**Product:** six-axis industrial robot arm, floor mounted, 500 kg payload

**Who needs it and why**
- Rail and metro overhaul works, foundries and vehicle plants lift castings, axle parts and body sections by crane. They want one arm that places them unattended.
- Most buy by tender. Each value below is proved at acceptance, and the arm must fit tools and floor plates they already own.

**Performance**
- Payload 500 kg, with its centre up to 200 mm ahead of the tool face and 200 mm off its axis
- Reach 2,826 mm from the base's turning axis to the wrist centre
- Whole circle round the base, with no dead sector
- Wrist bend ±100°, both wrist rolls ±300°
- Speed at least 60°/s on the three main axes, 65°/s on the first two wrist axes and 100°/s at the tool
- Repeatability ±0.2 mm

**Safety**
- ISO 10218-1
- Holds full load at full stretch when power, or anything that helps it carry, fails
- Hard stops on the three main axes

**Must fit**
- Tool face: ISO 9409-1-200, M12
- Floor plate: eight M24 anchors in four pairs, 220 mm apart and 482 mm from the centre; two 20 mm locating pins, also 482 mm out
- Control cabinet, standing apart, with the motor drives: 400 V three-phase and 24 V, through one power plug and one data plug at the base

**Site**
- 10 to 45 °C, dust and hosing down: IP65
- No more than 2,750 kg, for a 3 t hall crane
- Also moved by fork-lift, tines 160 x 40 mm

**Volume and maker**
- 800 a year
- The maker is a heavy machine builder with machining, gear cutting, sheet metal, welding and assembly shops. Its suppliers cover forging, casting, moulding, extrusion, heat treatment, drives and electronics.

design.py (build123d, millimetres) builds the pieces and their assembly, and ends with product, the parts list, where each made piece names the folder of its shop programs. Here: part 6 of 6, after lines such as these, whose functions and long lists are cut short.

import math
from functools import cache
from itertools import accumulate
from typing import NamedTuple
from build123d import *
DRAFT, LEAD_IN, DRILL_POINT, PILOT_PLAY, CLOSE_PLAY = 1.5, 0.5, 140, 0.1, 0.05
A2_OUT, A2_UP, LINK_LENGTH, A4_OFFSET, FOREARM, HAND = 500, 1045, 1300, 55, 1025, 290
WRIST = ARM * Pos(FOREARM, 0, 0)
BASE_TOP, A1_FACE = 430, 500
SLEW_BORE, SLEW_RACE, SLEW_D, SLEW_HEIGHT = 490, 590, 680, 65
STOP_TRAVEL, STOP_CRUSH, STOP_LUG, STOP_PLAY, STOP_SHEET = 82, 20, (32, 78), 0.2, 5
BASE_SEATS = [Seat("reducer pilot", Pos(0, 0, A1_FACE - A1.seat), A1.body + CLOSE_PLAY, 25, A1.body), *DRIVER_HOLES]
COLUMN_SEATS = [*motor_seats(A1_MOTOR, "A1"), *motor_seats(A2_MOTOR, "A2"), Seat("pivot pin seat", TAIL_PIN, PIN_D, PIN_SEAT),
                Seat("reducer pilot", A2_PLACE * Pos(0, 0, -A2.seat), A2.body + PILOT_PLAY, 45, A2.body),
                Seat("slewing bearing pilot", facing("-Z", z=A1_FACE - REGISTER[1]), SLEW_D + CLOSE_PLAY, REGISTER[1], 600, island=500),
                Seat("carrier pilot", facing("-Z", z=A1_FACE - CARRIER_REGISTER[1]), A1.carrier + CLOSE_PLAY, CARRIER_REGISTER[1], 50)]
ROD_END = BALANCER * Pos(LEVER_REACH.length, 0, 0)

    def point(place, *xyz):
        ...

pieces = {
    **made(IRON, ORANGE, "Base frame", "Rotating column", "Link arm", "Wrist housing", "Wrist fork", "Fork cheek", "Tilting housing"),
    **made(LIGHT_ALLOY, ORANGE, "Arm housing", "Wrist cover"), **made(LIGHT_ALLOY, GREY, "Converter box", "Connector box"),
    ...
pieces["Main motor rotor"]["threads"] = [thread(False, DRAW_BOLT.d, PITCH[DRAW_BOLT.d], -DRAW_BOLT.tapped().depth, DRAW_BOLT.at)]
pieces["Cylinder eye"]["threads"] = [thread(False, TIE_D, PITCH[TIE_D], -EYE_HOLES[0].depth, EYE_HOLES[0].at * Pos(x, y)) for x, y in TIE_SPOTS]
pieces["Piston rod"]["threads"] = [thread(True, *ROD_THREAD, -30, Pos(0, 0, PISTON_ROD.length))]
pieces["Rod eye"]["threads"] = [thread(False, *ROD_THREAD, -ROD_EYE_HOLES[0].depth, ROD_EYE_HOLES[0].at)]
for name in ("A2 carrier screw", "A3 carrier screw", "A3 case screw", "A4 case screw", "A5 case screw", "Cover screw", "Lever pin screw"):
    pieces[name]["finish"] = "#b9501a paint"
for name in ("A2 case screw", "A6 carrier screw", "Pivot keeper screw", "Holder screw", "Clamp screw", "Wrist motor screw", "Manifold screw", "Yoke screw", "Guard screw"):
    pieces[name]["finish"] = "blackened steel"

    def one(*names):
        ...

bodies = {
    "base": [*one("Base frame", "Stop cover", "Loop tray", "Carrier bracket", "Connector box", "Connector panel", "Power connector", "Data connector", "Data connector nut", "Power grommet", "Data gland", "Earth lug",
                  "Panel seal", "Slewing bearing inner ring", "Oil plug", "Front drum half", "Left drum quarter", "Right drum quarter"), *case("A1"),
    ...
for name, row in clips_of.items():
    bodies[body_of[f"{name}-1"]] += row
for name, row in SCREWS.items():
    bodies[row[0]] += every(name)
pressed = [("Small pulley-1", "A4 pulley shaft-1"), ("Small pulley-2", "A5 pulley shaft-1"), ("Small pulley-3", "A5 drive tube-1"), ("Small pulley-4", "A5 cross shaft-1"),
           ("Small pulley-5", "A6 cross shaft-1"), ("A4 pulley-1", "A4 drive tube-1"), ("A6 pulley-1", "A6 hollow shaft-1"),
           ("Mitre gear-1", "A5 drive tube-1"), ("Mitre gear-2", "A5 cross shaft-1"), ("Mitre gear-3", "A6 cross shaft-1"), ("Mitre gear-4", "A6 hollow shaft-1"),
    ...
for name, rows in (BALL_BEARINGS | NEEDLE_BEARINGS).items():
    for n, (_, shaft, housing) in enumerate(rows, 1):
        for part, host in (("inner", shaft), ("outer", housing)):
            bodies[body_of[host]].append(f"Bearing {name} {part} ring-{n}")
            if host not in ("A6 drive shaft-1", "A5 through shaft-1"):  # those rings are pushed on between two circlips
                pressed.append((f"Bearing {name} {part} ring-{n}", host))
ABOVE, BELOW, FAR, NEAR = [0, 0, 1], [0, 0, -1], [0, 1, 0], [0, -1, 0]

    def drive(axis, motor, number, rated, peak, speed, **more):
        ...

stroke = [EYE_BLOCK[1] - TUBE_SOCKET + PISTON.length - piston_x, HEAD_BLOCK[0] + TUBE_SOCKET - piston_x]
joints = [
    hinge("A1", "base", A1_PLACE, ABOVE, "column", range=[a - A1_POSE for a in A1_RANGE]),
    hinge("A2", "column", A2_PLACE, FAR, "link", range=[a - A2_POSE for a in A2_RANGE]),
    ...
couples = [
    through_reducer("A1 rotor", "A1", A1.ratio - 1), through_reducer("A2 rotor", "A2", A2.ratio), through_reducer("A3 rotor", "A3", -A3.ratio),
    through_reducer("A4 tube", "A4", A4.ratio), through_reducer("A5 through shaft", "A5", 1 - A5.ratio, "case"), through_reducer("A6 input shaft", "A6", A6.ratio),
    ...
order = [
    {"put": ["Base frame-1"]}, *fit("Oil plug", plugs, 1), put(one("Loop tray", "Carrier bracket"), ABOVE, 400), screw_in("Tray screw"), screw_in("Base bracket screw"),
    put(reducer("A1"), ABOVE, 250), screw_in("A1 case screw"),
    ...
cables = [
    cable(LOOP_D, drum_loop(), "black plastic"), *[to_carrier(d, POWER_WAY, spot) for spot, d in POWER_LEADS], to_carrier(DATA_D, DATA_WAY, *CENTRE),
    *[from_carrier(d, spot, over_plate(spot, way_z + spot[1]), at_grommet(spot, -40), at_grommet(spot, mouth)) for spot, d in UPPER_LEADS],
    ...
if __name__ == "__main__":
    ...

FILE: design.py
    def pilot_fit(seat):
        return {"at": point(seat.at, seat.d / 2, 0, -seat.depth / 2), "size": "H8"}

    product = {
        "name": "Six-axis industrial robot arm, 500 kg payload",
        "yearly": 800,
        "pieces": pieces,
        "bodies": bodies,
        # Dowels, bushes, seals and the tube's needle bearing hold by their interference alone. Hubs and inner rings are light fits, which keys, shoulders and circlips secure,
        # and most outer rings are push fits against a shoulder
        # The gear rooms are filled with oil, and their joint faces and the wrist cover take liquid sealant; neither is drawn
        "joins": [[a, b, "press"] for a, b in pressed] + [["Hose clip-1", "Bellows-1", "clamp"], ["Clamp cap-1", "Conduit end sleeve-1", "clamp"]]
                 + [[f"Union nut-{n}", f"Accumulator pipe-{(n + 1) // 2}", "crimp"] for n in (1, 2, 3, 4)],  # the cutting rings bite into the pipes
        "joints": joints,
        "couples": couples,
        "loops": [{"between": ["rod", "link"], "at": point(ROD_END), "axis": FAR}],
        "stops": [*[{"joint": "stop slide", "at": side * STOP_TRAVEL, "between": ["Stop slide-1", f"A1 buffer-{n}"]} for n, side in ((1, -1), (2, 1))],
                  {"joint": "rod", "at": stroke[0], "between": one("Piston", "Cylinder eye")}, {"joint": "rod", "at": stroke[1], "between": one("Piston", "Cylinder head")}],
        "bends": [one("Bellows", "Rod eye")],  # its small cuff is clamped to the rod, which also pulls it out
        # Each torque is the reducer's rating, or the motor's through gearing of 85 % (3 % less for each belt or mitre pair) if that is lower.
        # At full stretch the counterbalance carries 17.4 kN m of what A2 is asked for; should it lose its pressure, the brake holds 34.9 kN m.
        "drives": [drive("A1", "Main", 1, 7000, 15000, 80), drive("A2", "Main", 2, 10500, 27000, 72), drive("A3", "Main", 3, 9000, 20000, 72), drive("A4", "Wrist", 1, 3400, 5500, 81),
                   drive("A5", "Wrist", 2, 3400, 5500, 75, **{"with": "A4"}), drive("A6", "Wrist", 3, 1700, 3000, 123, **{"with": "A4"})],  # A6's motor turns with A5 too
        # The fork's dowel holes get their last cut through both pieces, with the cheek screwed on and in line; the programs ream each piece to size by itself
        "tolerances": {"together": [["Wrist fork", "Fork cheek"]],
                       "Base frame": {"features": [pilot_fit(BASE_SEATS[0]), {"at": [(SLEW_BORE - CLOSE_PLAY) / 2, 0, BASE_TOP + 3], "size": "h8"}]},
                       "Rotating column": {"features": [pilot_fit(seat) for seat in COLUMN_SEATS if seat.name.endswith("pilot")]}},
        "tools": [{"on": "Tool flange-1", "at": point(WRIST, HAND), "payload_kg": 500}],
        "cables": cables,
        "order": order,
        "show": [{"move": {"A1": -40, "A2": 78, "A3": -20, "A5": 42}, "seconds": 1.6},
                 {"move": {"A1": 10, "A2": 20, "A3": -10, "A5": 90, "A6": 90}, "seconds": 1.3},
                 {"move": {"A1": 70, "A2": 55, "A3": -60, "A4": 90, "A5": 40, "A6": 180}, "seconds": 1.6},
                 {"move": {"A1": 0, "A2": 0, "A3": 0, "A4": 0, "A5": 0, "A6": 0}, "seconds": 1.8}],
        "stands": False,
        "mounted": ["Base frame-1"],  # by eight M24 anchors, which belong to the foundation
        "spec": {"grams": 2350000, "volts": 400, "ip": 65, "mates": [["Tool flange-1", "PCD 200"]], "loads": [{"in": "Cylinder tube-1", "bar": 330}]}}
